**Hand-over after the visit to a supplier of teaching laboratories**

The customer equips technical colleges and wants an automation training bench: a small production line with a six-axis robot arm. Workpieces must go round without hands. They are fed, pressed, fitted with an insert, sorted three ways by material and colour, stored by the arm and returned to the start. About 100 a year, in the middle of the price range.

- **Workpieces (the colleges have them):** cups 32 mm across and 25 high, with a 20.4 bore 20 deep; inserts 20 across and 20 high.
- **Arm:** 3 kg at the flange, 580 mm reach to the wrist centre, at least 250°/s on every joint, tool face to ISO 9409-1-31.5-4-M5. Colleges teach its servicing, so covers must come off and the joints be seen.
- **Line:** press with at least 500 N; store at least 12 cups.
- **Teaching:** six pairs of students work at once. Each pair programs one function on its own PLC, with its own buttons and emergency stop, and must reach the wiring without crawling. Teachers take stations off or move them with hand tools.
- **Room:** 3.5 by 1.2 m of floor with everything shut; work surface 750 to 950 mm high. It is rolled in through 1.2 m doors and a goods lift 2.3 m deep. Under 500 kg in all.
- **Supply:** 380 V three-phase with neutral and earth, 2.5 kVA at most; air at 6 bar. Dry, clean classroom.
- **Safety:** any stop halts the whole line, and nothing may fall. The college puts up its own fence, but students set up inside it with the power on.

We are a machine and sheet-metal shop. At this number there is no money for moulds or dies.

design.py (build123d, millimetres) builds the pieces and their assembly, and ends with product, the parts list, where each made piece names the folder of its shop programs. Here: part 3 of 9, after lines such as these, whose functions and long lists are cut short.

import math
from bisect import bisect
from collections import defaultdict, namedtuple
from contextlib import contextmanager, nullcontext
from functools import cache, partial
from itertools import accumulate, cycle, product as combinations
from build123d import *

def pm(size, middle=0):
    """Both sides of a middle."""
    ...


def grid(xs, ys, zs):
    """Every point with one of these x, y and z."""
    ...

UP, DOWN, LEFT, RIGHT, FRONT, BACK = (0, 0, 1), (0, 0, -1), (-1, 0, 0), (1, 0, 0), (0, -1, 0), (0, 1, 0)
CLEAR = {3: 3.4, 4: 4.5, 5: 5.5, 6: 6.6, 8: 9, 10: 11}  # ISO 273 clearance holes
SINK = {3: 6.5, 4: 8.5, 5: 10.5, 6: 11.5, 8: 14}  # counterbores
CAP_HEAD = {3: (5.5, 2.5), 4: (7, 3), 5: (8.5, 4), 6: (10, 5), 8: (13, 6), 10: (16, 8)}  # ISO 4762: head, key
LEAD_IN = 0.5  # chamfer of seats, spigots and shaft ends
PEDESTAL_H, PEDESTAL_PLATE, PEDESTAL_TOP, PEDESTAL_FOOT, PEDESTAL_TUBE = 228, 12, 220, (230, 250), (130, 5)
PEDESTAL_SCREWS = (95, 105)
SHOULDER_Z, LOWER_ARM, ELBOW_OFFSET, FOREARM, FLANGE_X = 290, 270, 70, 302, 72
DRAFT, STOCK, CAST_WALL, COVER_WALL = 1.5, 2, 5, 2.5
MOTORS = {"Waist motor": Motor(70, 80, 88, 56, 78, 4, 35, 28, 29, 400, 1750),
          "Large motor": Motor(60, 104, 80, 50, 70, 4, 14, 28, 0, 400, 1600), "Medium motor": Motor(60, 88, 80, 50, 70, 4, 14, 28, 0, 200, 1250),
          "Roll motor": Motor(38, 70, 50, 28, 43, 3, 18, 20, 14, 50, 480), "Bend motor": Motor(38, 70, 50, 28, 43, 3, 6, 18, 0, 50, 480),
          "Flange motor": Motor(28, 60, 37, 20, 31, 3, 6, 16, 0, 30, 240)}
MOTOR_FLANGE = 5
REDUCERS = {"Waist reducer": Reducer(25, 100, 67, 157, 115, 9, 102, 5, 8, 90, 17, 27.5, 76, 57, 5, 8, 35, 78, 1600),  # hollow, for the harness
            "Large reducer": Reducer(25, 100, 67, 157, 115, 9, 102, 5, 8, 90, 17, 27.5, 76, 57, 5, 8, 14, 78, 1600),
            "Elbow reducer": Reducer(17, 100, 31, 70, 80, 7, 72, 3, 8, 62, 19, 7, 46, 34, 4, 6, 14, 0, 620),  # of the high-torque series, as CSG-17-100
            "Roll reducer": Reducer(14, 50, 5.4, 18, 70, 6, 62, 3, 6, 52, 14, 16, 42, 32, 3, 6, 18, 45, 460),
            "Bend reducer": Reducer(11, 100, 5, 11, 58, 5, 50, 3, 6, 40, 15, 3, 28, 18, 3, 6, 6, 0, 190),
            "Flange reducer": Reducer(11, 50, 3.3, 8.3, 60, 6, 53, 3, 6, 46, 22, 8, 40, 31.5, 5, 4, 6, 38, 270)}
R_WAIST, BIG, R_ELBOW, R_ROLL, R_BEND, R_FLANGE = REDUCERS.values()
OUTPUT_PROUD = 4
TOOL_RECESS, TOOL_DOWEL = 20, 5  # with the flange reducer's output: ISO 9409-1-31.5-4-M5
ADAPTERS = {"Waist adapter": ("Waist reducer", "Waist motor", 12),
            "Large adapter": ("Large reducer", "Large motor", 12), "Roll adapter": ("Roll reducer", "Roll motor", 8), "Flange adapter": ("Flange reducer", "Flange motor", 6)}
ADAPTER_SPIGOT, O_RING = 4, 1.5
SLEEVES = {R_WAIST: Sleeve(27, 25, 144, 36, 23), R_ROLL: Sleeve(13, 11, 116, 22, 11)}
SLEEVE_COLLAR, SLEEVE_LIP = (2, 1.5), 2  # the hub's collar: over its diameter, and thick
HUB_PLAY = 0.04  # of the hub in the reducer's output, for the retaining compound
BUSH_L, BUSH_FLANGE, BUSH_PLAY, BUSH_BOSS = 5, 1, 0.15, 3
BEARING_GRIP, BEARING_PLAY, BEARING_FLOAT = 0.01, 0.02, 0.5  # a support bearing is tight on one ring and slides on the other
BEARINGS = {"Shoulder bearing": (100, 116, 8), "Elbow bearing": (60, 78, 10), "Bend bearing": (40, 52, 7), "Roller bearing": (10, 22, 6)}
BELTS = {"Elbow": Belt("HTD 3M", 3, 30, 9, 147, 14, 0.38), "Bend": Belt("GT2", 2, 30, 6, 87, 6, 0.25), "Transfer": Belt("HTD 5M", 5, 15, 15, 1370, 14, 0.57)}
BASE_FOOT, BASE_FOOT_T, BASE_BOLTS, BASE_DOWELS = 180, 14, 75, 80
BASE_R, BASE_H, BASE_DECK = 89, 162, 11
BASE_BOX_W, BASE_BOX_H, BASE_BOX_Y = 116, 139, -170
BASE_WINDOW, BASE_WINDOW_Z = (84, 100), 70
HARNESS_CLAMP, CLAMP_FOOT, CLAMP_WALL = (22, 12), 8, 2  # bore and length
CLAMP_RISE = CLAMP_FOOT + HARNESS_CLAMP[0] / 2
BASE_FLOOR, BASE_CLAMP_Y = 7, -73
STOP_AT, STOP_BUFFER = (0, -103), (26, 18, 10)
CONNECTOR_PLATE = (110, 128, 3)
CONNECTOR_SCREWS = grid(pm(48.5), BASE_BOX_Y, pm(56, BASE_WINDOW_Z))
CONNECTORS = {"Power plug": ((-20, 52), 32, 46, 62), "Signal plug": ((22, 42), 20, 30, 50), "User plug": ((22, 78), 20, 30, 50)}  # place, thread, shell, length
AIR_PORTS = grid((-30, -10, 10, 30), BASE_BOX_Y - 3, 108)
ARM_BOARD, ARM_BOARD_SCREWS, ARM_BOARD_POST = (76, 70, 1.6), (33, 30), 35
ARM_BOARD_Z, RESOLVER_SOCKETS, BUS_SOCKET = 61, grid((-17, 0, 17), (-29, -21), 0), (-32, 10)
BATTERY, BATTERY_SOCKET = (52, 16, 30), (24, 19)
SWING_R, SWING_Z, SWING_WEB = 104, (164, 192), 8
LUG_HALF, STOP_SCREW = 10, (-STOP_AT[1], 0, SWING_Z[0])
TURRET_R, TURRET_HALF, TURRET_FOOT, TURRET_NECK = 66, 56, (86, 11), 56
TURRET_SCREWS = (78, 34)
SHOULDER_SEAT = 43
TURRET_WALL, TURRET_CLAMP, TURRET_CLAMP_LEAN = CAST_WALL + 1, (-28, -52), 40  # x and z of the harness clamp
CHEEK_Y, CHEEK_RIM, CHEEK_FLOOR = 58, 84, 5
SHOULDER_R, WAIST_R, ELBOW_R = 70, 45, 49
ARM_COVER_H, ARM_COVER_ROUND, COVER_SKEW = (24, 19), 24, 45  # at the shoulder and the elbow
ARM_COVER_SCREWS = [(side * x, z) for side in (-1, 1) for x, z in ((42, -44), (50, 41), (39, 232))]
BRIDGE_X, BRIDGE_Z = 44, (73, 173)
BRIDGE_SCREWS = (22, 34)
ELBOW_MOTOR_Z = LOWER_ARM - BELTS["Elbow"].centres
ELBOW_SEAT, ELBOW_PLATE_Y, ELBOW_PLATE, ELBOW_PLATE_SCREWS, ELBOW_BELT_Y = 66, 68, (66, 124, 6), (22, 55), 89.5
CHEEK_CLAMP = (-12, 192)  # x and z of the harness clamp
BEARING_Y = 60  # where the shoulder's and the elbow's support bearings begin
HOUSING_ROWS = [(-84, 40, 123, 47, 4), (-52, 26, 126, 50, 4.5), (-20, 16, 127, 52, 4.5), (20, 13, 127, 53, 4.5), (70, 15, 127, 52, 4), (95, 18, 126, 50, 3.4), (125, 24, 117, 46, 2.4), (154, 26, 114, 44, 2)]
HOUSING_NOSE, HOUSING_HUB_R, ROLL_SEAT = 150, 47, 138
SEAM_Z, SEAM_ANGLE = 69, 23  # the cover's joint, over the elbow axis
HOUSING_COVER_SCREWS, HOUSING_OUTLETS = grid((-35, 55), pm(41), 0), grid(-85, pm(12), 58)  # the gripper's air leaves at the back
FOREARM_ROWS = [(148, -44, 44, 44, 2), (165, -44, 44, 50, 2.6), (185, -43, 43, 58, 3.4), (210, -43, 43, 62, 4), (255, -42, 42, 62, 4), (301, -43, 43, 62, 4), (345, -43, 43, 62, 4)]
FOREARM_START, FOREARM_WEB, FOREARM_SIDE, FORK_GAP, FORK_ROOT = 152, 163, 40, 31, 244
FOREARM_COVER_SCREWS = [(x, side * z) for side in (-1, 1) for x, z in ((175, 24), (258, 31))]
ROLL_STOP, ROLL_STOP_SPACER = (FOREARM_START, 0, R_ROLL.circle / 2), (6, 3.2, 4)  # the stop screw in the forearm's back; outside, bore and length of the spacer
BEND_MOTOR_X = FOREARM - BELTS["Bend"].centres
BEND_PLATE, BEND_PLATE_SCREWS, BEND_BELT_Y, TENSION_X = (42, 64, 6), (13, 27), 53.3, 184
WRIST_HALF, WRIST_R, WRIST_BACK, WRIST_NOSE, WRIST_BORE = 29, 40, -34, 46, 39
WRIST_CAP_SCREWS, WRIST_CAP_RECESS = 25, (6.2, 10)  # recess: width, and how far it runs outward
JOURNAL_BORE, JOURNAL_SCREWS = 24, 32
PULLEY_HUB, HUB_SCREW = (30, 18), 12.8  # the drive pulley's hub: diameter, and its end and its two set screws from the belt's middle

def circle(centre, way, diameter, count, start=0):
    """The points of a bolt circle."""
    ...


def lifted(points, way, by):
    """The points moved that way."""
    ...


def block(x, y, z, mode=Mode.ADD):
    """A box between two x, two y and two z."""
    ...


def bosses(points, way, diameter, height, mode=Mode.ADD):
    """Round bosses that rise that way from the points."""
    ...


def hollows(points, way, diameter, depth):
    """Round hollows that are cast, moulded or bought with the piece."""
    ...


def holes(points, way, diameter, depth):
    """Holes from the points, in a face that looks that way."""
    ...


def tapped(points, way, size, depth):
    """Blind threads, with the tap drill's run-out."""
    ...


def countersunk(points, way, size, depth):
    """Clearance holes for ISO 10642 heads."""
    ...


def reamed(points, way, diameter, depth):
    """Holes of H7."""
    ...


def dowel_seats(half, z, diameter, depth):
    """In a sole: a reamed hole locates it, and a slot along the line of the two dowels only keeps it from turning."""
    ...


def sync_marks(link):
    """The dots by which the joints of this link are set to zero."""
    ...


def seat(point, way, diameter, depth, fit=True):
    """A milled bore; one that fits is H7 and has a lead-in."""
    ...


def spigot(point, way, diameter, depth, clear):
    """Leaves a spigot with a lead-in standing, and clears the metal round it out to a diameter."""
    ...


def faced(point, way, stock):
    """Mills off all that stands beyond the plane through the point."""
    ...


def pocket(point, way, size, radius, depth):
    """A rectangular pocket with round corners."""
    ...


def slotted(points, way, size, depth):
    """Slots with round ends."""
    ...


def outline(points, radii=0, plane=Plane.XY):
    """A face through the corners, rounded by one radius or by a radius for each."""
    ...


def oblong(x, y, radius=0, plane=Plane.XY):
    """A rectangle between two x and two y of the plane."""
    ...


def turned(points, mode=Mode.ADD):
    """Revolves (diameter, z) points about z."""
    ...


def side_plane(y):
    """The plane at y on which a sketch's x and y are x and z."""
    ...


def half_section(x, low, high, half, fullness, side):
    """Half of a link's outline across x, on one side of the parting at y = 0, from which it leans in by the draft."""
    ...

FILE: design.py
def even(rows, count=40):
    """Rows at even steps, on curves that pass through the given ones and never overshoot them."""
    steps = [math.hypot(b[0] - a[0], max(abs(v - u) for u, v in zip(a[1:4], b[1:4]))) for a, b in zip(rows, rows[1:])]
    rates = [[(v - u) / h for u, v in zip(a, b)] for a, b, h in zip(rows, rows[1:], steps)]
    slopes = [rates[0], *([2 * p * q / (p + q) if p * q > 0 else 0 for p, q in zip(a, b)] for a, b in zip(rates, rates[1:])), rates[-1]]
    out = []
    for i in range(count):
        s, k = i * sum(steps) / (count - 1), 0
        while k < len(steps) - 1 and s > steps[k]:
            s, k = s - steps[k], k + 1
        t, h = s / steps[k], steps[k]
        out.append([(1 + 2 * t) * (1 - t) ** 2 * a + t * (1 - t) ** 2 * h * p + t * t * (3 - 2 * t) * b + t * t * (t - 1) * h * q for a, b, p, q in zip(rows[k], rows[k + 1], slopes[k], slopes[k + 1])])
    return out


def lofted(rows):
    """A smooth solid along x through rows of (x, underside, top, half width, fullness)."""
    return Solid.make_loft([Wire([half_section(*row, side) for side in (1, -1)]) for row in even(rows)])


def inset(rows, wall):
    return [(x, low + wall, high - wall, half - wall, fullness) for x, low, high, half, fullness in rows]


ROUNDING = [(f, 1 - math.sqrt(1 - f * f)) for f in (0.14, 0.25, 0.4, 0.55, 0.7, 0.82, 0.92, 0.98, 1)]  # a quarter circle: out, along


@cache
def housing_skin(wall=0):
    """The elbow housing with its cover; its back has a round edge."""
    (x, low, high, half, fullness), *rest = inset(HOUSING_ROWS, wall)
    radius = 14 - wall
    return lofted([(x + wall + radius * along, low + radius * (1 - f), high - radius * (1 - f), half - radius * (1 - f), fullness) for f, along in ROUNDING] + rest)


@cache
def forearm_skin(wall=0):
    """The forearm with both covers; it ends in a barrel round the bend axis."""
    *rest, (x, low, high, half, fullness) = inset(FOREARM_ROWS, wall)
    return lofted(rest + [(x - wall - high * along, low * f, high * f, half * (1 - 0.55 * (1 - f) ** 2.5), fullness) for f, along in ROUNDING[::-1]])


def two_circles(first, second):
    """The outline round two circles (height, radius) on the sketch's upright axis."""
    (z1, r1), (z2, r2) = first, second
    sine = (r1 - r2) / (z2 - z1)
    a, b = [(r * math.sqrt(1 - sine * sine), z + r * sine) for z, r in (first, second)]
    with BuildSketch() as sketch:
        with BuildLine():
            Line(a, b)
            ThreePointArc(b, (0, z2 + r2), (-b[0], b[1]))
            Line((-b[0], b[1]), (-a[0], a[1]))
            ThreePointArc((-a[0], a[1]), (0, z1 - r1), a)
        make_face()
    return sketch.sketch


@cache
def cheek_outline(inside=0):
    """The lower arm from the side: wide at the shoulder, waisted, round at the elbow."""
    with BuildSketch() as sketch:
        add(two_circles((0, SHOULDER_R - inside), (150, 31 - inside)))
        add(two_circles((60, WAIST_R - 1 - inside), (LOWER_ARM, ELBOW_R - inside)))
        fillet([v for v in sketch.vertices() if 60 < v.Y < 150], 260 + inside)
    return sketch.sketch


def drawn(sketch, y0, y1, draft=DRAFT):
    """A side view drawn from y0 to y1, narrowing by the draft."""
    return Solid.extrude_taper((side_plane(y0) * sketch).face() if y1 < y0 else -(side_plane(y0) * sketch).face(), (0, y1 - y0, 0), draft)


def cone(point, way, diameter, height):
    """A boss or core print with draft."""
    return Solid.make_cone(diameter / 2, diameter / 2 - height * math.tan(math.radians(2 * DRAFT)), height, Plane(point, z_dir=way))


def rounded_ends(solid, way, radius, ends=(-1,)):
    """The solid with the edges of its last face along the way rounded."""
    faces = solid.faces().filter_by(GeomType.PLANE).sort_by(Axis((0, 0, 0), way))
    return solid.fillet(radius, [edge for end in ends for edge in faces[end].outer_wire().edges()])


def drafted_ends(x0, x1):
    """Cuts the ends of a body back from its parting at y = 0."""
    lean = 100 * math.tan(math.radians(DRAFT))
    extrude(outline([(x0, 0), (x0 + lean, -100), (x1 - lean, -100), (x1, 0), (x1 - lean, 100), (x0 + lean, 100)]), 200, both=True, mode=Mode.INTERSECT)


def both_ways(sketch, half, radius):
    """A side view drawn from the parting to both sides, with round edges."""
    return rounded_ends(drawn(sketch, 0, half), BACK, radius).fuse(rounded_ends(drawn(sketch, 0, -half), FRONT, radius))


# ---------------------------------------------------------------- Arm: motors, reducers, bearings and belts
def motor_section(motor, relieved=True):
    with BuildSketch() as section:
        Rectangle(motor.frame, motor.frame)
        Circle(motor.corner / 2, mode=Mode.INTERSECT)
        if relieved:  # the corners leave room for the screws
            room = motor.circle / 2 / math.sqrt(2) - CAP_HEAD[motor.screw][0] / 2 - 0.3
            with PolarLocations((room + 10) * math.sqrt(2), 4, 45, rotate=False):
                RectangleRounded(20, 20, CAP_HEAD[motor.screw][0] / 2, mode=Mode.SUBTRACT)
    return section.sketch


def motor_screws(motor, z):
    return circle((0, 0, z), UP, motor.circle, 4, 45)


def make_motor_stator(motor):
    """Flange, windings and bearing shields; the shaft looks up from the flange at z = 0."""
    with BuildPart() as stator:
        extrude(motor_section(motor, False), -MOTOR_FLANGE)
        extrude(motor_section(motor), -0.6 * motor.length)
        bosses([(0, 0, 0)], UP, motor.pilot - 0.04, 2.5)
        hollows([(0, 0, -8)], UP, 0.5 * motor.frame + motor.bore / 3 + 1, 0.6 * motor.length - 14)
        hollows([(0, 0, 3)], UP, motor.shaft + 0.1, motor.length)
        hollows(motor_screws(motor, 0), UP, CLEAR[motor.screw], MOTOR_FLANGE)
    return stator.part


def make_motor_brake(motor):
    with BuildPart() as brake:
        extrude(Pos(Z=-0.6 * motor.length) * motor_section(motor), -0.22 * motor.length)
        hollows([(0, 0, -0.6 * motor.length - 2)], UP, 0.6 * motor.frame + 1, 3)  # room of the friction disc
        hollows([(0, 0, 0)], UP, motor.shaft + 1, motor.length)
    return brake.part


def resolver_rotor(motor):
    return max(0.5 * motor.frame, motor.shaft + 1)


def make_motor_resolver(motor):
    with BuildPart() as resolver:
        extrude(Pos(Z=-0.82 * motor.length) * motor_section(motor), -0.18 * motor.length)
        block((0, 0.6 * motor.frame), pm(0.16 * motor.frame), (1 - motor.length, -0.84 * motor.length))  # plug
        hollows([(0, 0, -0.82 * motor.length)], UP, resolver_rotor(motor) + 1, 0.18 * motor.length - 2)
        if motor.bore:  # the seat of the sleeve's bush
            bosses([(0, 0, -motor.length)], DOWN, motor.bore + 6, BUSH_BOSS)
            hollows([(0, 0, 0)], UP, motor.bore + 1, motor.length + BUSH_BOSS)
    return resolver.part


def make_motor_rotor(motor):
    """Shaft with a flat, magnets, brake disc and resolver rotor."""
    length, shaft = motor.length, motor.shaft
    with BuildPart() as rotor:
        turned([(motor.bore, 3 - length), (shaft, 3 - length), (shaft, motor.reach - LEAD_IN), (shaft - 2 * LEAD_IN, motor.reach), (motor.bore, motor.reach)])
        for z, diameter, height in ((-8.2, 0.5 * motor.frame + motor.bore / 3, 0.6 * length - 14.4), (-0.6 * length - 2.5, 0.6 * motor.frame, 2), (-0.82 * length - 2, resolver_rotor(motor), 4)):
            turned([(shaft, z), (diameter, z), (diameter, z - height), (shaft, z - height)])
        block((shaft / 2 - shaft_flat(shaft), shaft), pm(shaft), (6, motor.reach), Mode.SUBTRACT)
    return rotor.part


def shaft_flat(shaft):
    return 1 if shaft > 8 else 0.5


def spline_bore(unit):
    return round(0.6 * unit.body)


def output_face(unit):
    return unit.front + OUTPUT_PROUD


def race(unit, size):
    """The square section of the crossed rollers, between housing and output."""
    return [(unit.output + 0.3 + 2 * dr * size, unit.front - 4.5 + dz * size) for dr, dz in ((1, 0), (0, 1), (-1, 0), (0, -1))]


def roller_size(unit):
    return min(2.2, (unit.body - unit.output) / 5)


def flange_screws(unit, centre, way):
    return circle(centre, way, unit.circle, unit.count, 180 / unit.count)


def output_screws(unit, centre, way):
    return circle(centre, way, unit.out_circle, unit.out_count, 180 / unit.out_count)


def make_reducer_housing(unit):
    """Circular spline and outer race. Its back takes a motor adapter with an O-ring, or is shut round an input shaft."""
    bore, rear = spline_bore(unit), -unit.rear
    back = [(bore, rear + 2), (bore + 2.3, rear + 2), (bore + 2.3, rear)] if unit.back_circle else [(bore, rear + 2), (unit.shaft + 0.1, rear + 2), (unit.shaft + 0.1, rear)]
    with BuildPart() as housing:
        turned([(unit.body - 1, rear), (unit.body - 0.04, rear + 0.5), (unit.body - 0.04, 0), (unit.flange, 0), (unit.flange, unit.thick), (unit.body - 0.04, unit.thick), (unit.body - 0.04, unit.front - 0.5), (unit.body - 1, unit.front),
                (unit.output + 3, unit.front), (unit.output + 3, unit.front - 1.5), (unit.output + 0.6, unit.front - 1.5), (unit.output + 0.6, unit.front - 7.5), (bore, unit.front - 7.5), *back])
        turned(race(unit, roller_size(unit)), Mode.SUBTRACT)
        hollows(flange_screws(unit, (0, 0, unit.thick), UP), UP, CLEAR[unit.screw], unit.thick)
        if unit.back_circle:
            hollows(back_screws(unit, rear), DOWN, back_screw(unit), 2 * back_screw(unit) + 1)
    return housing.part


def back_screw(unit):
    return 4 if unit.size > 17 else 3


def back_screws(unit, z):
    return circle((0, 0, z), UP, unit.back_circle, 4)


def make_reducer_rollers(unit):
    with BuildPart() as rollers:
        turned(race(unit, roller_size(unit) - 0.06))
    return rollers.part


def make_reducer_seal(unit):
    """Its lip is drawn free, into the output that it presses on."""
    with BuildPart() as seal:
        turned([(unit.output + 3, unit.front), (unit.output + 3, unit.front - 1.5), (unit.output + 1.6, unit.front - 1.5), (unit.output - 0.4, unit.front - 0.5), (unit.output - 0.4, unit.front)])
    return seal.part


def cup_mouth(unit):
    return (ADAPTER_SPIGOT + 0.5 if unit.back_circle else 2.5) - unit.rear


def make_reducer_output(unit):
    """Inner race with the output face, and the flexspline's cup."""
    cup, face, hole = spline_bore(unit) - 0.4, output_face(unit), SLEEVES[unit].hub if unit in SLEEVES else 0
    with BuildPart() as output:
        turned([(hole, face), (unit.output - 1, face), (unit.output - 0.04, face - 0.5), (unit.output - 0.04, unit.front - 7), (cup, unit.front - 7), (cup, cup_mouth(unit)), (cup - 1.6, cup_mouth(unit)), (cup - 1.6, unit.front - 7), (hole, unit.front - 7)])
        turned(race(unit, roller_size(unit)), Mode.SUBTRACT)
        hollows(output_screws(unit, (0, 0, face), UP), UP, unit.out_screw, output_depth(unit))
        if hole:
            hollows([(0, 0, face)], UP, hole + SLEEVE_COLLAR[0] + 0.4, SLEEVE_COLLAR[1])
        if unit is R_FLANGE:
            hollows([(0, 0, face)], UP, TOOL_RECESS, 4)
            hollows([(unit.out_circle / 2, 0, face)], UP, TOOL_DOWEL, 6)
    return output.part


def output_depth(unit):
    return 2 * min(unit.out_screw, 4) + 1


def cam_hub(unit):
    """Where the wave generator's hub ends."""
    return cup_mouth(unit) + 6 + unit.size // 4


def make_wave_generator(unit):
    """The cam with its bearing: on a flatted bore for a motor's shaft, or with a flatted shaft for a pulley."""
    low, shaft = cup_mouth(unit), unit.shaft
    with BuildPart() as cam:
        bosses([(0, 0, low)], UP, spline_bore(unit) - 2.2, 4 + unit.size // 8)
        if unit.back_circle:
            bosses([(0, 0, low)], UP, shaft + 7, cam_hub(unit) - low)
            with BuildSketch(Plane.XY.offset(low)):
                Circle(shaft / 2 + 0.015)
                with Locations((shaft - shaft_flat(shaft) + 0.015, 0)):
                    Rectangle(shaft, shaft, mode=Mode.SUBTRACT)
            extrude(amount=20, mode=Mode.SUBTRACT)
        else:
            end = -unit.rear - 2 - BELTS["Elbow" if unit is R_ELBOW else "Bend"].width * 1.5
            bosses([(0, 0, end)], UP, shaft, low - end)
            block((shaft / 2 - shaft_flat(shaft), shaft), pm(shaft), (end, -unit.rear - 1), Mode.SUBTRACT)
    return cam.part


def sleeve(unit):
    """Runs free through the motor's shaft and stands out behind it; its ends are deburred."""
    with BuildPart() as piece:
        tube(SLEEVES[unit][:3])
    return piece.part


def make_cable_sleeve():
    return sleeve(R_ROLL)


def make_waist_sleeve():
    return sleeve(R_WAIST)


def sleeve_hub(unit):
    """A slip fit in the reducer's output, which it shuts and with which the sleeve turns; its collar lies under the next link, on z = 0."""
    outside, bore, _, size, length = SLEEVES[unit]
    collar, collar_t, pilot, socket = size + SLEEVE_COLLAR[0], SLEEVE_COLLAR[1], size - HUB_PLAY, outside + 0.1
    with BuildPart() as hub:
        turned([(socket, length - LEAD_IN), (socket + 2 * LEAD_IN, length), (pilot - 2 * LEAD_IN, length), (pilot, length - LEAD_IN), (pilot, collar_t), (collar, collar_t), (collar, 0),
                (bore + 3, 0), (bore, 1.5), (bore, SLEEVE_LIP), (socket, SLEEVE_LIP)])
    return hub.part


def make_sleeve_hub():
    return sleeve_hub(R_ROLL)


def make_waist_sleeve_hub():
    return sleeve_hub(R_WAIST)


def make_sleeve_seal(unit):
    """A V-ring on the sleeve, which keeps the grease out of the motor's shaft; its lip is drawn free, into the wave generator's hub."""
    bore, rim = round(0.96 * SLEEVES[unit].outside, 1), unit.shaft + 3  # it is stretched onto the sleeve
    back, lip = output_face(unit) - SLEEVES[unit].hub_length, cam_hub(unit) - 0.3
    with BuildPart() as seal:
        turned([(bore, back), (rim - 4, back), (rim - 2, lip + 4), (rim - 5, lip + 3.5), (rim, lip + 0.6), (rim - 0.6, lip), (bore, lip + 3)])
    return seal.part


def make_sleeve_bush(unit, motor):
    """Centres the sleeve's rear end in the motor's shaft; its flange lies under z = 0."""
    bore, tight = SLEEVES[unit].outside + BUSH_PLAY, motor.bore + 1.04
    with BuildPart() as bush:
        turned([(bore, -BUSH_FLANGE), (motor.bore + 6, -BUSH_FLANGE), (motor.bore + 6, 0), (tight, 0), (tight, BUSH_L - 0.3), (tight - 0.6, BUSH_L), (bore + 1, BUSH_L), (bore, BUSH_L - 1)])
    return bush.part


def make_o_ring(unit):
    with BuildPart() as ring:
        Torus((spline_bore(unit) + O_RING) / 2, O_RING / 2)
    return ring.part


def adapter(name):
    """Joins a motor, whose flange lies on z = 0, to the back of its reducer."""
    unit, motor, thickness = REDUCERS[ADAPTERS[name][0]], MOTORS[ADAPTERS[name][1]], ADAPTERS[name][2]
    nose, top, outside = spline_bore(unit) - 0.04, thickness + ADAPTER_SPIGOT, unit.body - 0.5
    with BuildPart() as piece:
        turned([(motor.pilot + 1, 0), (outside - 1, 0), (outside, 0.5), (outside, thickness), (nose, thickness), (nose, top - LEAD_IN), (nose - 2 * LEAD_IN, top),
                (motor.shaft + 4, top), (motor.shaft + 4, 3), (motor.pilot, 3), (motor.pilot, LEAD_IN)])
        holes(back_screws(unit, 0), DOWN, CLEAR[back_screw(unit)], thickness)
        if thickness > 8:
            tapped(motor_screws(motor, 0), DOWN, motor.screw, 8.5)
        else:
            holes(motor_screws(motor, 0), DOWN, motor.screw, thickness) if motor.circle - 4 > nose else tapped(motor_screws(motor, 0), DOWN, motor.screw, 4)
    return piece.part


def make_waist_adapter():
    return adapter("Waist adapter")


def make_large_adapter():
    return adapter("Large adapter")


def make_roll_adapter():
    return adapter("Roll adapter")


def make_flange_adapter():
    return adapter("Flange adapter")


def make_bearing_ring(sizes, outer):
    """The outer ring carries the shields."""
    bore, outside, width = sizes
    step = (outside - bore) * 0.3
    with BuildPart() as ring:
        if outer:
            turned([(outside, 0.3), (outside - 0.6, 0), (outside - step, 0), (outside - step, 0.4), (bore + step + 0.1, 0.4), (bore + step + 0.1, width - 0.4), (outside - step, width - 0.4), (outside - step, width), (outside - 0.6, width), (outside, width - 0.3)])
        else:
            turned([(bore, 0.3), (bore + 0.6, 0), (bore + step, 0), (bore + step, width), (bore + 0.6, width), (bore, width - 0.3)])
    return ring.part


def pitch_radius(belt):
    return belt.teeth * belt.pitch / 2 / math.pi


def make_pulley(belt, set_screw=True):
    """Flanged and centred on z = 0; a set screw's thread runs along x, and the screw lies sunk under the teeth."""
    rim, half = pitch_radius(belt) - belt.land, belt.width / 2 + 0.5
    with BuildPart() as pulley:
        with BuildSketch():
            Circle(rim)
            with PolarLocations(rim - 0.1 * belt.pitch, belt.teeth):
                Circle(0.28 * belt.pitch, mode=Mode.SUBTRACT)
        extrude(amount=half, both=True)
        for way in (UP, DOWN):
            bosses(lifted([(0, 0, 0)], way, half), way, 2 * rim + 4, 0.8)
        hollows([(0, 0, half + 1)], UP, belt.bore + 0.02, 2 * half + 2)
        if set_screw:
            hollows([(rim + 1, 0, 0)], RIGHT, 3, rim + 1)
    return pulley.part


def hub_screws(first, second):
    """Points so far from the axis, with their ways: one screw bears on the shaft's flat, and one a quarter turn on."""
    return [((first, 0, -HUB_SCREW), RIGHT), ((0, second, -HUB_SCREW), BACK)]


def make_hub_pulley(belt):
    """Its set screws sit in a hub on the motor's side, beside the belt's track."""
    diameter, end = PULLEY_HUB
    with BuildPart() as pulley:
        add(make_pulley(belt, False))
        bosses([(0, 0, -end)], UP, diameter, end - belt.width / 2 - 0.5)
        hollows([(0, 0, -end)], DOWN, belt.bore + 0.02, end)
        for point, way in hub_screws(diameter / 2, diameter / 2):
            hollows([point], way, 4, diameter / 2)
    return pulley.part


def make_belt(belt):
    """Round two like pulleys, at the origin and along y; its teeth are left off."""
    radius = pitch_radius(belt) - belt.land
    with BuildPart() as loop:
        extrude(two_circles(*((y, radius + 0.4 * belt.pitch) for y in (0, belt.centres))), belt.width / 2, both=True)
        extrude(two_circles(*((y, radius) for y in (0, belt.centres))), belt.width / 2, both=True, mode=Mode.SUBTRACT)
    return loop.part

# ---------------------------------------------------------------- Arm: pedestal and base
def make_pedestal_foot():
    with BuildPart() as plate:
        extrude(oblong(pm(PEDESTAL_FOOT[0] / 2), pm(PEDESTAL_FOOT[1] / 2), 10), PEDESTAL_PLATE)
        holes(pedestal_screws(), UP, CLEAR[5], PEDESTAL_PLATE)
        holes([(0, 0, PEDESTAL_PLATE)], UP, 60, PEDESTAL_PLATE)  # vents the weldment
    return plate.part


def pedestal_screws():
    return grid((-PEDESTAL_SCREWS[0], 0, PEDESTAL_SCREWS[0]), pm(PEDESTAL_SCREWS[1]), PEDESTAL_PLATE)


def make_pedestal_column():
    size, wall = PEDESTAL_TUBE
    with BuildPart() as tube:
        with BuildSketch():
            RectangleRounded(size, size, 2 * wall)
            RectangleRounded(size - 2 * wall, size - 2 * wall, wall, mode=Mode.SUBTRACT)
        extrude(amount=PEDESTAL_H - 2 * PEDESTAL_PLATE)
    return tube.part


def make_pedestal_top():
    with BuildPart() as plate:
        extrude(oblong(pm(PEDESTAL_TOP / 2), pm(PEDESTAL_TOP / 2), 8), -PEDESTAL_PLATE)
        holes(grid(pm(BASE_BOLTS), pm(BASE_BOLTS), 0), UP, 10, PEDESTAL_PLATE)
        reamed(grid(pm(BASE_DOWELS), 0, 0), UP, 6, PEDESTAL_PLATE)
    return plate.part


def upright(sketch, z0, z1, draft=DRAFT):
    """A plan drawn up from z0 to z1, narrowing by the draft."""
    return Solid.extrude_taper((Pos(Z=z0) * sketch).face(), (0, 0, z1 - z0), draft)


@cache
def base_mould():
    """The base's outside and its core, which also forms the connector plate's face; it parts at its underside."""
    half, foot = BASE_BOX_W / 2, BASE_FOOT / 2
    mouth, box = rounded_ends(upright(oblong(pm(half + 3), (BASE_BOX_Y - 35, 0), 9), -STOCK, BASE_BOX_H), UP, 4).split(side_plane(BASE_BOX_Y), Keep.BOTH)
    with BuildPart() as body:
        add(rounded_ends(upright(oblong(pm(foot + 0.5), pm(foot + 0.5), 16), -STOCK, BASE_FOOT_T), UP, 3))
        add(upright(Sketch([Face(Wire.make_circle(BASE_R))]), -STOCK, BASE_H + STOCK))
        add(box)
        add(cone((*STOP_AT, BASE_BOX_H - 6), UP, STOP_BUFFER[0] + 2, 11))
    with BuildPart() as core:
        add(rounded_ends(upright(Sketch([Face(Wire.make_circle(BASE_R - CAST_WALL - 0.5))]), 8, BASE_H - BASE_DECK), UP, 4, (0, -1)))
        add(rounded_ends(upright(oblong(pm(half - 2.5), (BASE_BOX_Y + 7, 0), 8), BASE_FLOOR, BASE_BOX_H - 6), UP, 4, (0, -1)))
        bosses([(0, 0, -STOCK)], UP, 130, 12)
        bosses([(0, 0, 140)], UP, R_WAIST.body - 6, BASE_H + STOCK - 140)
        extrude(oblong(pm(BASE_WINDOW[0] / 2), pm(BASE_WINDOW[1] / 2, BASE_WINDOW_Z), 7, side_plane(BASE_BOX_Y + 14)), 14)
    prints = [mouth, cone((0, 0, -STOCK), DOWN, 130, 25), cone((0, 0, BASE_H + STOCK), UP, R_WAIST.body - 6, 20)]
    return body.part, core.part, prints


def make_base():
    body, core, _ = base_mould()
    top = (0, 0, BASE_H)
    with BuildPart() as base:
        add(body)
        add(core, mode=Mode.SUBTRACT)
        faced((0, 0, 0), DOWN, STOCK)
        faced(top, UP, STOCK)
        seat(top, UP, R_WAIST.body, BASE_DECK + 1)
        holes(flange_screws(R_WAIST, top, UP), UP, R_WAIST.screw, BASE_DECK)
        countersunk([(0, BASE_CLAMP_Y, 0)], DOWN, 4, BASE_FLOOR)
        holes(grid(pm(BASE_BOLTS), pm(BASE_BOLTS), 0), DOWN, CLEAR[10], BASE_FOOT_T)
        holes(grid(pm(BASE_BOLTS), pm(BASE_BOLTS), BASE_FOOT_T), UP, 18, STOCK)
        dowel_seats(BASE_DOWELS, 0, 6, 6)
        holes([(*STOP_AT, BASE_BOX_H + 5)], UP, 8, 11)
        holes(CONNECTOR_SCREWS, FRONT, 4, 11)
        sync_marks("base")
    return base.part


def make_stop_buffer():
    """The screw clamps its sleeve, which isn't drawn apart."""
    diameter, height, floor = STOP_BUFFER
    with BuildPart() as stop:
        turned([(CLEAR[8], 0), (diameter, 0), (diameter, height), (SINK[8], height), (SINK[8], floor), (CLEAR[8], floor)])
    return stop.part


def make_harness_clamp():
    """Its foot stands on z = 0 and its padded ring, which opens on a hinge, looks along y; hinge and latch are left off."""
    bore, length = HARNESS_CLAMP
    with BuildPart() as clamp:
        block(pm(7), pm(length / 2), (0, CLAMP_RISE))
        bosses([(0, -length / 2, CLAMP_RISE)], BACK, bore + 2 * CLAMP_WALL, length)
        hollows([(0, length / 2, CLAMP_RISE)], BACK, bore, length)
        hollows([(0, 0, 0)], DOWN, 4, CLAMP_FOOT - 0.4)
    return clamp.part


def arm_board_posts(y):
    return grid(pm(ARM_BOARD_SCREWS[0]), y, pm(ARM_BOARD_SCREWS[1], ARM_BOARD_Z))


def make_connector_plate():
    width, height, thickness = CONNECTOR_PLATE
    face = BASE_BOX_Y - thickness
    with BuildPart() as plate:
        extrude(oblong(pm(width / 2), pm(height / 2, BASE_WINDOW_Z), 6, side_plane(BASE_BOX_Y)), thickness)
        holes(lifted(CONNECTOR_SCREWS, FRONT, thickness), FRONT, CLEAR[4], thickness)
        for (x, z), thread, *_ in CONNECTORS.values():
            holes([(x, face, z)], FRONT, thread + 0.4, thickness)
        holes(AIR_PORTS, FRONT, 12, thickness)
        holes(arm_board_posts(face), FRONT, 3, thickness)
    return plate.part


def make_plug(name):
    """A round socket with its cable plug screwed on, standing on the plate's face at z = 0."""
    _, thread, shell, length = CONNECTORS[name]
    with BuildPart() as plug:
        turned([(0, -12), (thread, -12), (thread, 0), (shell - 4, 0), (shell - 4, 6), (shell, 6), (shell, 24), (shell - 8, 26), (shell - 8, length - 16), (shell / 2, length - 10), (shell / 2, length), (0, length)])
    return plug.part


def make_plug_nut(name):
    thread = CONNECTORS[name][1]
    with BuildPart() as nut:
        turned([(thread, 0), (thread + 5, 0), (thread + 5, 4), (thread, 4)])
    return nut.part


def make_air_fitting():
    with BuildPart() as fitting:
        turned([(2, -4), (4, -4), (4, -14), (10, -14), (10, -10), (12, -10), (12, 0), (14, 0), (14, 3), (10, 3), (10, 13), (8, 13), (8, 15), (10, 15), (10, 16), (4, 16), (4, 6), (2, 6)])
    return fitting.part


def make_standoff(length):
    """Hexagon standoff M3, with a stud below."""
    with BuildPart() as post:
        with BuildSketch():
            RegularPolygon(2.75, 6, major_radius=False)
        extrude(amount=length)
        bosses([(0, 0, 0)], DOWN, 3, 3)
        hollows([(0, 0, length)], UP, 3, 7)
    return post.part


def make_measurement_board():
    """Reads the six resolvers, and counts their turns from the battery while the power is off."""
    width, height, thickness = ARM_BOARD
    with BuildPart() as board:
        extrude(oblong(pm(width / 2), pm(height / 2)), thickness)
        hollows(grid(pm(ARM_BOARD_SCREWS[0]), pm(ARM_BOARD_SCREWS[1]), thickness), UP, 3.2, thickness)
    return board.part


def make_battery():
    """It stands on the board's two upper screws, with its cells over the board's edge."""
    length, depth, height = BATTERY
    with BuildPart() as pack:
        block(pm(ARM_BOARD_SCREWS[0] + 4), (-4, 10), (0, 2))
        extrude(oblong(pm(length / 2), (4, 4 + depth), 7), height / 2 + 2)
        hollows(grid(pm(ARM_BOARD_SCREWS[0]), 0, 2), UP, CLEAR[3], 2)
    return pack.part


# ---------------------------------------------------------------- Arm: swing plate and turret
@cache
def swing_mould():
    """A shallow bell over the reducer; the screw under its lug meets the base's buffer 3 degrees past the waist's range. It parts under its web."""
    low, high = SWING_Z
    under, slope = high - SWING_WEB, math.tan(math.radians(DRAFT))
    rim = [(SWING_R - 10 * slope, high + STOCK), (SWING_R, under), (SWING_R - 20 * slope, low), (SWING_R - 6, low), (SWING_R - 7, under)]
    with BuildPart() as body:
        revolve(outline([(0, high + STOCK), *rim, (46, under), (45, under - 6), (0, under - 6)], (0, 9, 0, 0, 0, 4, 3, 0, 0), Plane.XZ), Axis.Z)
        lug = oblong((SWING_R - 12, SWING_R + 11), pm(LUG_HALF), 4)
        add(rounded_ends(upright(lug, under, high - 2), UP, 2))
        add(Solid.extrude_taper(-(Pos(Z=under) * lug).face(), (0, 0, low - under), DRAFT))
    return body.part


def turret_screws(z):
    return grid(pm(TURRET_SCREWS[0]), pm(TURRET_SCREWS[1]), z)


def make_swing_plate():
    top, face = SWING_Z[1], BASE_H + output_face(R_WAIST)
    with BuildPart() as plate:
        add(swing_mould())
        faced((0, 0, top), UP, STOCK)
        seat((0, 0, top - SWING_WEB - 6), DOWN, R_WAIST.body + 3, 2, False)
        seat((0, 0, face - 3), DOWN, R_WAIST.output, 3)
        holes(output_screws(R_WAIST, (0, 0, top), UP), UP, CLEAR[R_WAIST.out_screw], top - face)
        holes(turret_screws(top), UP, 5, SWING_WEB)
        reamed(grid(pm(TURRET_SCREWS[0]), 0, top), UP, 5, SWING_WEB)
        seat((0, 0, top), UP, SLEEVES[R_WAIST].bore + 7, top - face)  # the harness comes up through it
        tapped([STOP_SCREW], DOWN, 10, 19)
        sync_marks("swing plate")
    return plate.part


@cache
def turret_mould():
    """A drum round the shoulder axis on a flared foot; it parts at y = 0."""
    sole, (foot, thickness) = SWING_Z[1] - SHOULDER_Z, TURRET_FOOT

    def side_view(inside, toe):
        with BuildSketch() as view:
            Circle(TURRET_R - inside)
            half = toe + [(TURRET_NECK - inside, -60), (TURRET_NECK - inside, -10)]
            add(outline(half + [(-x, z) for x, z in half[::-1]], ([5, 5, 6] if len(toe) > 1 else [6]) + [40, 0, 0, 40] + ([6, 5, 5] if len(toe) > 1 else [6])))
            fillet([v for v in view.vertices() if abs(abs(v.X) - TURRET_NECK + inside) < 1e-3 and -45 < v.Y < -20], 30)
        return view.sketch

    with BuildPart() as body:
        add(both_ways(side_view(0, [(foot + 1, sole - 4), (foot + 1, sole + thickness + 1), (foot - 17, sole + thickness + 1)]), TURRET_HALF, 3))
        add(cone((0, -TURRET_HALF + 1, 0), FRONT, 106, BEARING_Y - TURRET_HALF + 11))
    room = side_view(CAST_WALL + 0.5, [(foot - 20, sole + 7)])
    with BuildPart() as core:
        add(rounded_ends(drawn(room, 0, SHOULDER_SEAT - 10), BACK, 4))
        add(rounded_ends(drawn(room, 0, TURRET_WALL - TURRET_HALF), FRONT, 4))
        bosses([(0, 0, 0)], BACK, BIG.body - 6, SHOULDER_SEAT - 2)
        bosses([(0, SHOULDER_SEAT - 2, 0)], BACK, BIG.body - 6, TURRET_HALF - SHOULDER_SEAT + 2)
        bosses([(0, 0, 0)], FRONT, 89, BEARING_Y + 10)
    prints = [cone((0, TURRET_HALF, 0), BACK, BIG.body - 6, 20), cone((0, -BEARING_Y - 10, 0), FRONT, 89, 20)]
    return body.part, core.part, prints


def make_turret():
    body, core, _ = turret_mould()
    sole, (bore, _, width) = SWING_Z[1] - SHOULDER_Z, BEARINGS["Shoulder bearing"]
    with BuildPart() as turret:
        add(body)
        add(core, mode=Mode.SUBTRACT)
        faced((0, 0, sole), DOWN, 4)
        pocket((0, 0, sole), DOWN, (122, 84), 7, 9)
        holes(turret_screws(sole), DOWN, CLEAR[5], TURRET_FOOT[1] + 1)
        holes(turret_screws(sole + TURRET_FOOT[1] + 3), UP, SINK[5], 5)
        dowel_seats(TURRET_SCREWS[0], sole, 5, 6)
        seat((0, TURRET_HALF, 0), BACK, BIG.flange + 2, TURRET_HALF - SHOULDER_SEAT, False)
        seat((0, SHOULDER_SEAT, 0), BACK, BIG.body, 11)
        holes(flange_screws(BIG, (0, SHOULDER_SEAT, 0), BACK), BACK, BIG.screw, 10)
        faced((0, -BEARING_Y - width, 0), FRONT, STOCK)
        spigot((0, -BEARING_Y - width, 0), FRONT, bore + BEARING_GRIP, width, 142)
        countersunk([(TURRET_CLAMP[0], -TURRET_HALF, TURRET_CLAMP[1])], FRONT, 4, TURRET_WALL)
        sync_marks("turret")
    return turret.part


# ---------------------------------------------------------------- Arm: lower arm
def within_cheek(side, sketch, top):
    """A pad on the cheek's floor, which ends in its wall."""
    floor = side * (CHEEK_Y + CHEEK_FLOOR)
    return drawn(sketch, floor, side * top, 2 * DRAFT) & drawn(cheek_outline(2), floor, side * (top + 1))


def cheek(side):
    """A tray that opens outward, with bosses for its cover's screws; it parts at its floor."""
    rim, floor = side * (CHEEK_RIM + STOCK), side * (CHEEK_Y + CHEEK_FLOOR)
    inward = (0, -side, 0)
    with BuildPart() as tray_:
        add(rounded_ends(drawn(cheek_outline(-0.5), floor, side * CHEEK_Y), inward, 4))
        add(drawn(cheek_outline(-0.5), floor, rim))
        add(rounded_ends(drawn(cheek_outline(4.5), rim, floor), inward, 3), mode=Mode.SUBTRACT)
        for x, z in ARM_COVER_SCREWS:  # each boss runs out into the wall
            add(within_cheek(side, oblong(pm(14, x + math.copysign(6, x)), pm(7.5, z), 7), CHEEK_RIM + STOCK))
    return tray_.part


def bridge_screws(y):
    return grid(pm(BRIDGE_SCREWS[0]), y, pm(BRIDGE_SCREWS[1] - 8, sum(BRIDGE_Z) / 2))


def elbow_plate_screws(y):
    return grid(pm(ELBOW_PLATE_SCREWS[0]), y, pm(ELBOW_PLATE_SCREWS[1], ELBOW_MOTOR_Z))


def cover_screws(y):
    return [(x, y, z) for x, z in ARM_COVER_SCREWS]


@cache
def lower_arm_mould():
    """The driven cheek, with the deep bridge in which a core forms the elbow motor's room."""
    floor = CHEEK_Y + CHEEK_FLOOR
    room = oblong(pm(BRIDGE_X - CAST_WALL + 0.3), (BRIDGE_Z[0] + CAST_WALL - 0.3, BRIDGE_Z[1] - CAST_WALL + 0.3), 25)
    with BuildPart() as body:
        add(cheek(1))
        add(cone((0, floor, 0), BACK, 104, 12))
        add(cone((0, floor, LOWER_ARM), BACK, 91, ELBOW_SEAT + STOCK - floor))
        for p in elbow_plate_screws(floor):
            add(cone(p, BACK, 14, ELBOW_PLATE_Y + STOCK - floor))
        add(rounded_ends(drawn(oblong(pm(BRIDGE_X), BRIDGE_Z, 30), CHEEK_Y + 1, -CHEEK_Y - STOCK, 1.2), FRONT, 3))
    core = rounded_ends(drawn(room, floor, 10 - CHEEK_Y, 1.2), FRONT, 4).fuse(Solid.make_cylinder(17, 15, Plane((0, -CHEEK_Y - STOCK, sum(BRIDGE_Z) / 2), z_dir=BACK)))
    return body.part, core, [drawn(room, floor, floor + 60), cone((0, -CHEEK_Y - STOCK, sum(BRIDGE_Z) / 2), FRONT, 34, 20)]


def make_lower_arm():
    body, core, (mouth, _) = lower_arm_mould()
    face, middle = SHOULDER_SEAT + output_face(BIG), sum(BRIDGE_Z) / 2
    with BuildPart() as arm:
        add(body)
        add([core, mouth], mode=Mode.SUBTRACT)
        faced((0, CHEEK_RIM, 0), BACK, STOCK)
        tapped(cover_screws(CHEEK_RIM), BACK, 4, 9)
        seat((0, CHEEK_Y + CHEEK_FLOOR + 12, 0), BACK, 72, 2, False)
        holes(output_screws(BIG, (0, face + 9, 0), BACK), BACK, CLEAR[BIG.out_screw], 9)
        seat((0, CHEEK_Y, 0), FRONT, BIG.body + 3, face - 3 - CHEEK_Y, False)
        seat((0, face - 3, 0), FRONT, BIG.output, 3)
        seat((0, ELBOW_SEAT + STOCK, LOWER_ARM), BACK, R_ELBOW.flange + 2, STOCK, False)
        seat((0, ELBOW_SEAT, LOWER_ARM), BACK, R_ELBOW.body, ELBOW_SEAT - CHEEK_Y)
        holes(flange_screws(R_ELBOW, (0, ELBOW_SEAT, LOWER_ARM), BACK), BACK, R_ELBOW.screw, ELBOW_SEAT - CHEEK_Y)
        holes(elbow_plate_screws(ELBOW_PLATE_Y + STOCK), BACK, 15, STOCK)
        tapped(elbow_plate_screws(ELBOW_PLATE_Y), BACK, 4, 7)
        faced((0, -CHEEK_Y, 0), FRONT, STOCK)
        seat((0, -CHEEK_Y, middle), FRONT, 40, 10)
        holes(bridge_screws(-CHEEK_Y), FRONT, 6, 10)
    return arm.part


@cache
def side_cheek_mould():
    """The cheek that carries the harness, with a spigot for the bridge and bosses for two bearings."""
    floor, middle = -CHEEK_Y - CHEEK_FLOOR, sum(BRIDGE_Z) / 2
    with BuildPart() as body:
        add(cheek(-1))
        add(within_cheek(-1, oblong(pm(80), (-80, 67)), 10 - floor))
        add(within_cheek(-1, oblong(pm(80), (LOWER_ARM - 50, LOWER_ARM + 60)), 12 - floor))
        add(drawn(oblong(pm(34), pm(39, middle), 12), floor, floor - 5, 3))
        add(drawn(oblong(pm(36), pm(41, middle), 14), -CHEEK_Y - 1, -CHEEK_Y + 4, 3))
        for z, diameter in ((0, 104), (LOWER_ARM, 66)):
            add([cone((0, floor + 15 * way[1], z), (0, -way[1], 0), diameter + 1, 15) for way in (FRONT, BACK)], mode=Mode.SUBTRACT)
    return body.part


def make_side_cheek():
    middle = sum(BRIDGE_Z) / 2
    with BuildPart() as piece:
        add(side_cheek_mould())
        faced((0, -CHEEK_RIM, 0), FRONT, STOCK)
        tapped(cover_screws(-CHEEK_RIM), FRONT, 4, 9)
        for z, (_, outside, width) in ((0, BEARINGS["Shoulder bearing"]), (LOWER_ARM, BEARINGS["Elbow bearing"])):
            floor = BEARING_Y + width + BEARING_FLOAT
            seat((0, -CHEEK_Y, z), BACK, outside + BEARING_PLAY, floor - CHEEK_Y)
            seat((0, -floor, z), BACK, outside - 4, CHEEK_RIM - floor, False)
        spigot((0, 4 - CHEEK_Y, middle), BACK, 39.96, 4, 116)
        seat((0, 4 - CHEEK_Y, middle), BACK, 30, 14, False)
        holes(bridge_screws(-CHEEK_Y), BACK, CLEAR[6], 10)
        holes(bridge_screws(-CHEEK_Y - 10), FRONT, SINK[6], 2)
        countersunk([(CHEEK_CLAMP[0], -CHEEK_Y, CHEEK_CLAMP[1])], BACK, 4, CHEEK_FLOOR)
        sync_marks("side cheek")
    return piece.part


@cache
def arm_cover_skin(wall=0):
    """Rises from the cheek's rim in a quarter ellipse, higher at the shoulder than at the elbow."""
    sections = []
    for angle in (0, 15, 30, 45, 60, 75, 88):
        rise, inside = math.sin(math.radians(angle)), wall + (ARM_COVER_ROUND - wall) * (1 - math.cos(math.radians(angle)))
        low, high = [(h - wall) * rise for h in ARM_COVER_H]
        sections.append((Pos(0, low - (not angle and bool(wall)), 0) * Rot(X=math.degrees(math.atan2(low - high, LOWER_ARM))) * (Plane.XZ * cheek_outline(round(inside, 2)))).face().outer_wire())
    return Solid.make_loft([Rot(Y=COVER_SKEW) * wire for wire in sections])


def make_arm_cover():
    """One shape for both sides; its rim lies on y = 0, across the printer's diagonal."""
    screws = [Vector(p).rotate(Axis.Y, COVER_SKEW) for p in cover_screws(0)]
    with BuildPart() as cover:
        add(arm_cover_skin())
        add(arm_cover_skin(COVER_WALL), mode=Mode.SUBTRACT)
        for p in screws:
            add(Solid.make_cylinder(6, 30, Plane(p, z_dir=BACK)) & arm_cover_skin(COVER_WALL / 2))
        hollows(screws, FRONT, CLEAR[4], 30)
        hollows(lifted(screws, BACK, 4), FRONT, 8, 30)
    return cover.part


def motor_plate(size, screws, size_of_screw, motor):
    """Its slots let the motor slide to tighten the belt."""
    width, length, thickness = size
    with BuildPart() as plate:
        extrude(oblong(pm(width / 2), pm(length / 2), 5), thickness)
        seat((0, 0, 0), DOWN, motor.pilot, thickness)
        holes(motor_screws(motor, 0), DOWN, motor.screw, thickness)
        slot = CLEAR[size_of_screw]
        slotted(grid(pm(screws[0]), pm(screws[1]), 0), DOWN, (slot, slot + 3) if size is ELBOW_PLATE else (slot + 3, slot), thickness)
        if size is BEND_PLATE:
            tapped([(-width / 2, 0, thickness / 2)], LEFT, 3, 5)
    return plate.part


def make_elbow_motor_plate():
    return motor_plate(ELBOW_PLATE, ELBOW_PLATE_SCREWS, 4, MOTORS["Medium motor"])


# ---------------------------------------------------------------- Arm: elbow housing
SEAM = Plane((0, 0, SEAM_Z), x_dir=Vector(1, 0, 0).rotate(Axis.Y, -SEAM_ANGLE), z_dir=Vector(0, 0, 1).rotate(Axis.Y, -SEAM_ANGLE))


def on_seam(points, above=0):
    return [tuple(SEAM.from_local_coords((x, y, z + above))) for x, y, z in points]


@cache
def housing_mould():
    """The core forms the room, the journal's bore and the rim under the cover; it parts at y = 0."""
    hub, half = Sketch([Face(Wire.make_circle(HOUSING_HUB_R))]), TURRET_HALF
    with BuildPart() as body:
        add(housing_skin())
        add(both_ways(hub, half, 5))
        add(cone((0, 1 - half, 0), FRONT, 67, BEARING_Y - half + 13))
        drafted_ends(-100, HOUSING_NOSE + STOCK + 1)
    with BuildPart() as core:
        add(housing_skin(CAST_WALL))
        block((ROLL_SEAT - 9, 200), pm(70), (0, 140), Mode.SUBTRACT)
        add(both_ways(Sketch([Face(Wire.make_circle(HOUSING_HUB_R - CAST_WALL - 0.5))]), 44, 4))
        bosses([(0, 0, 0)], FRONT, 46, BEARING_Y + 12)
        bosses([(0, 42, 0)], BACK, 62, 20, Mode.SUBTRACT)
        bosses(on_seam(HOUSING_COVER_SCREWS, STOCK), -SEAM.z_dir, 15, 16, Mode.SUBTRACT)
        bosses([(100, 0, ELBOW_OFFSET)], RIGHT, R_ROLL.body - 6, HOUSING_NOSE + STOCK - 98)
    corners = [SEAM.from_local_coords((u, 0, v)) for u, v in ((-100, STOCK), (145, STOCK), (145, 30), (-20, 105), (-100, 105))]
    lid = both_ways(outline([(p.X, p.Z) for p in corners], 6), 62, 3)
    nose = Solid.make_cylinder(R_ROLL.body / 2 - 3, 25, Plane((HOUSING_NOSE, 0, ELBOW_OFFSET), z_dir=RIGHT))
    return body.part, core.part, [lid, nose, cone((0, -BEARING_Y - 12, 0), FRONT, 46, 20)]


def make_elbow_housing():
    body, core, (lid, *_) = housing_mould()
    face, (bore, _, width) = ELBOW_SEAT + R_ELBOW.thick - output_face(R_ELBOW), BEARINGS["Elbow bearing"]
    with BuildPart() as housing:
        add(body)
        add([core, lid], mode=Mode.SUBTRACT)
        faced(SEAM.origin, SEAM.z_dir, 100)
        tapped(on_seam(HOUSING_COVER_SCREWS), SEAM.z_dir, 4, 8)
        seat((0, TURRET_HALF, 0), BACK, R_ELBOW.body + 3, TURRET_HALF - face - 3, False)
        seat((0, face + 3, 0), BACK, R_ELBOW.output, 3)
        holes(output_screws(R_ELBOW, (0, face, 0), BACK), BACK, CLEAR[R_ELBOW.out_screw], face - 42)
        faced((0, -BEARING_Y - width, 0), FRONT, STOCK)
        spigot((0, -BEARING_Y - width, 0), FRONT, bore + BEARING_GRIP, width, 102)
        faced((HOUSING_NOSE, 0, 0), RIGHT, STOCK + 1)
        seat((HOUSING_NOSE, 0, ELBOW_OFFSET), RIGHT, R_ROLL.flange + 3, HOUSING_NOSE - ROLL_SEAT, False)
        seat((ROLL_SEAT, 0, ELBOW_OFFSET), RIGHT, R_ROLL.body, 10)
        holes(flange_screws(R_ROLL, (ROLL_SEAT, 0, ELBOW_OFFSET), RIGHT), RIGHT, R_ROLL.screw, 9)
        sync_marks("elbow housing")
    return housing.part


def make_housing_cover():
    with BuildPart() as cover:
        add(housing_skin())
        add(housing_skin(COVER_WALL), mode=Mode.SUBTRACT)
        for p in on_seam(HOUSING_COVER_SCREWS, -1):
            add(Solid.make_cylinder(7, 90, Plane(p, z_dir=SEAM.z_dir)) & housing_skin(COVER_WALL / 2))
        split(bisect_by=SEAM)
        hollows(on_seam(HOUSING_COVER_SCREWS), -SEAM.z_dir, CLEAR[4], 5)
        hollows(on_seam(HOUSING_COVER_SCREWS, 4), -SEAM.z_dir, 8.2, 90)
        hollows(HOUSING_OUTLETS, LEFT, 9, 8)
    return cover.part


# ---------------------------------------------------------------- Arm: forearm and wrist
def forearm_cover_screws(y):
    return [(x, y, z) for x, z in FOREARM_COVER_SCREWS]


def bend_plate_screws(y):
    return grid(pm(BEND_PLATE_SCREWS[0], BEND_MOTOR_X), y, pm(BEND_PLATE_SCREWS[1]))


@cache
def forearm_mould():
    """The core forms the fork's gap and the bend motor's room; it parts at y = 0."""
    side = FOREARM_SIDE + STOCK
    with BuildPart() as body:
        add(forearm_skin())
        block((0, 400), pm(side), pm(60), Mode.INTERSECT)
        drafted_ends(FOREARM_START - STOCK - 1, FOREARM_ROWS[-1][0] - 0.5)
    with BuildPart() as core:
        extrude(oblong((FOREARM_WEB, FORK_ROOT - 5), pm(33), 14, side_plane(FORK_GAP)), 2 * FORK_GAP)
        extrude(oblong((186, FORK_ROOT - 6), pm(27), 10, side_plane(0)), side)
        block((FOREARM_WEB, FOREARM_WEB + 20), pm(21), pm(21))
        bosses([(200, 0, 0)], RIGHT, 42, 50)  # the driver reaches the roll reducer's screws through here
    gap = both_ways(oblong((FORK_ROOT, 370), pm(62), 8), FORK_GAP, 3)
    return body.part, core.part, [gap, drawn(oblong((186, FORK_ROOT - 6), pm(27), 10), -side, -side - 20, 3)]


def make_forearm():
    body, core, (gap, _) = forearm_mould()
    face, wall = ROLL_SEAT + output_face(R_ROLL), FOREARM_SIDE - FORK_GAP
    (_, outside, width), axis = BEARINGS["Bend bearing"], (FOREARM, FOREARM_SIDE, 0)
    with BuildPart() as arm:
        add(body)
        add([core, gap], mode=Mode.SUBTRACT)
        faced((FOREARM_START, 0, 0), LEFT, STOCK + 1)
        seat((FOREARM_START, 0, 0), LEFT, R_ROLL.body + 3, face - 3 - FOREARM_START, False)
        seat((face - 3, 0, 0), LEFT, R_ROLL.output, 3)
        holes(output_screws(R_ROLL, (face, 0, 0), RIGHT), LEFT, CLEAR[R_ROLL.out_screw], FOREARM_WEB - face)
        holes([(face, 0, 0)], LEFT, 14, FOREARM_WEB - face)
        tapped([ROLL_STOP], LEFT, 4, 11.5)
        for way in (BACK, FRONT):
            faced((0, way[1] * FOREARM_SIDE, 0), way, STOCK)
            tapped(forearm_cover_screws(way[1] * FOREARM_SIDE), way, 3, 6)
        seat(axis, BACK, R_BEND.body, wall)
        holes(flange_screws(R_BEND, axis, BACK), BACK, R_BEND.screw, wall)
        pocket((BEND_MOTOR_X, FOREARM_SIDE, 0), BACK, (47, 42), 4.5, wall)
        tapped(bend_plate_screws(FOREARM_SIDE) + grid(TENSION_X, FOREARM_SIDE, pm(9)), BACK, 3, 6.5)
        seat((FOREARM, -FOREARM_SIDE, 0), FRONT, outside - 0.02, width)
        seat((FOREARM, width - FOREARM_SIDE, 0), FRONT, outside - 4, wall - width, False)
        sync_marks("forearm")
    return arm.part


def make_stop_spacer():
    """Raises the lowest of the roll reducer's screws into the way of the forearm's stop screw; their heads meet 8 degrees past the roll's range."""
    with BuildPart() as spacer:
        tube(ROLL_STOP_SPACER)
    return spacer.part


def make_forearm_cover():
    """One shape for both sides."""
    with BuildPart() as cover:
        add(forearm_skin() & Solid.make_box(300, 50, 200, Plane((FOREARM_START + 1, FOREARM_SIDE, -100))))
        add(forearm_skin(COVER_WALL) & Solid.make_box(300, 50, 200, Plane((168, FOREARM_SIDE - 1, -100))), mode=Mode.SUBTRACT)
        for p in forearm_cover_screws(FOREARM_SIDE):
            add(Solid.make_cylinder(4.8, 30, Plane(p, z_dir=BACK)) & forearm_skin(COVER_WALL / 2))
        hollows(forearm_cover_screws(FOREARM_SIDE), FRONT, CLEAR[3], 30)
        hollows(forearm_cover_screws(FOREARM_SIDE + 3), FRONT, 6.2, 30)
    return cover.part


def make_bend_motor_plate():
    return motor_plate(BEND_PLATE, BEND_PLATE_SCREWS, 3, MOTORS["Bend motor"])


def make_tension_block():
    with BuildPart() as piece:
        block(pm(4), (0, 6), pm(13))
        holes(grid(0, 6, pm(9)), BACK, CLEAR[3], 6)
        holes([(-4, 3, 0)], LEFT, CLEAR[3], 8)
    return piece.part


def journal_screws(y):
    return circle((0, y, 0), FRONT, JOURNAL_SCREWS, 3, 90)


def make_wrist():
    face, bore = FOREARM_SIDE + R_BEND.thick - output_face(R_BEND), BEARINGS["Bend bearing"][0]
    half = [(WRIST_NOSE, 30), (2, WRIST_R + 2), (WRIST_BACK, 31)]
    with BuildPart() as wrist:
        extrude(outline(half + [(x, -z) for x, z in half[::-1]], (0, 60, 0, 0, 60, 0), Plane.XZ), WRIST_HALF, both=True)
        seat((0, WRIST_HALF, 0), BACK, R_BEND.output, WRIST_HALF - face)
        holes(output_screws(R_BEND, (0, face, 0), BACK), BACK, CLEAR[R_BEND.out_screw], 8)
        seat((0, -WRIST_HALF, 0), FRONT, bore, 2)
        seat((0, 2 - WRIST_HALF, 0), FRONT, JOURNAL_BORE + 0.5, WRIST_HALF - 2 + face - 6, False)
        tapped(journal_screws(2 - WRIST_HALF), FRONT, 3, 5.5)
        seat((WRIST_NOSE, 0, 0), RIGHT, R_FLANGE.body, 19)
        seat((WRIST_NOSE - 19, 0, 0), RIGHT, WRIST_BORE, 20, False)
        tapped(flange_screws(R_FLANGE, (WRIST_NOSE, 0, 0), RIGHT), RIGHT, R_FLANGE.screw, 7)
        seat((WRIST_BACK, 0, 0), LEFT, WRIST_BORE, WRIST_NOSE - 38 - WRIST_BACK, False)
        tapped(grid(WRIST_BACK, 0, pm(WRIST_CAP_SCREWS)), LEFT, 3, 6)
        sync_marks("wrist")
    return wrist.part


def make_wrist_cap():
    width, run = WRIST_CAP_RECESS
    with BuildPart() as cap:
        extrude(outline([(WRIST_BACK, 31), (WRIST_BACK - 15, 26), (WRIST_BACK - 15, -26), (WRIST_BACK, -31)], (0, 10, 10, 0), Plane.XZ), WRIST_HALF, both=True)
        fillet([e for e in cap.edges() if abs(e.center().Y) > WRIST_HALF - 0.1 and e.center().X < WRIST_BACK - 0.1], 4)
        block((WRIST_BACK - 12.5, WRIST_BACK), pm(24), pm(19), Mode.SUBTRACT)
        hollows(grid(WRIST_BACK, 0, pm(WRIST_CAP_SCREWS)), RIGHT, CLEAR[3], 20)
        with BuildSketch(Plane.YZ.offset(WRIST_BACK - 3)):  # the recesses of the screw heads open outward
            with Locations(grid(0, pm(WRIST_CAP_SCREWS + run / 2), 0)):
                SlotCenterToCenter(run, width, 90)
        extrude(amount=-20, mode=Mode.SUBTRACT)
    return cap.part


def make_wrist_journal():
    """Hollow, for the flange motor's wires; its collar holds the bearing's inner ring."""
    (bore, _, width), length = BEARINGS["Bend bearing"], FOREARM_SIDE - WRIST_HALF + 2
    with BuildPart() as journal:
        turned([(JOURNAL_BORE + 1, -3), (bore + 3, -3), (bore + 3, -BEARING_FLOAT), (bore - BEARING_PLAY, -BEARING_FLOAT), (bore - BEARING_PLAY, width), (bore - 0.04, width + 0.5), (bore - 0.04, length - LEAD_IN), (bore - 2 * LEAD_IN, length), (JOURNAL_BORE, length), (JOURNAL_BORE, -2.5)])
        holes(circle((0, 0, -3), UP, JOURNAL_SCREWS, 3, 270), DOWN, CLEAR[3], length + 3)
    return journal.part
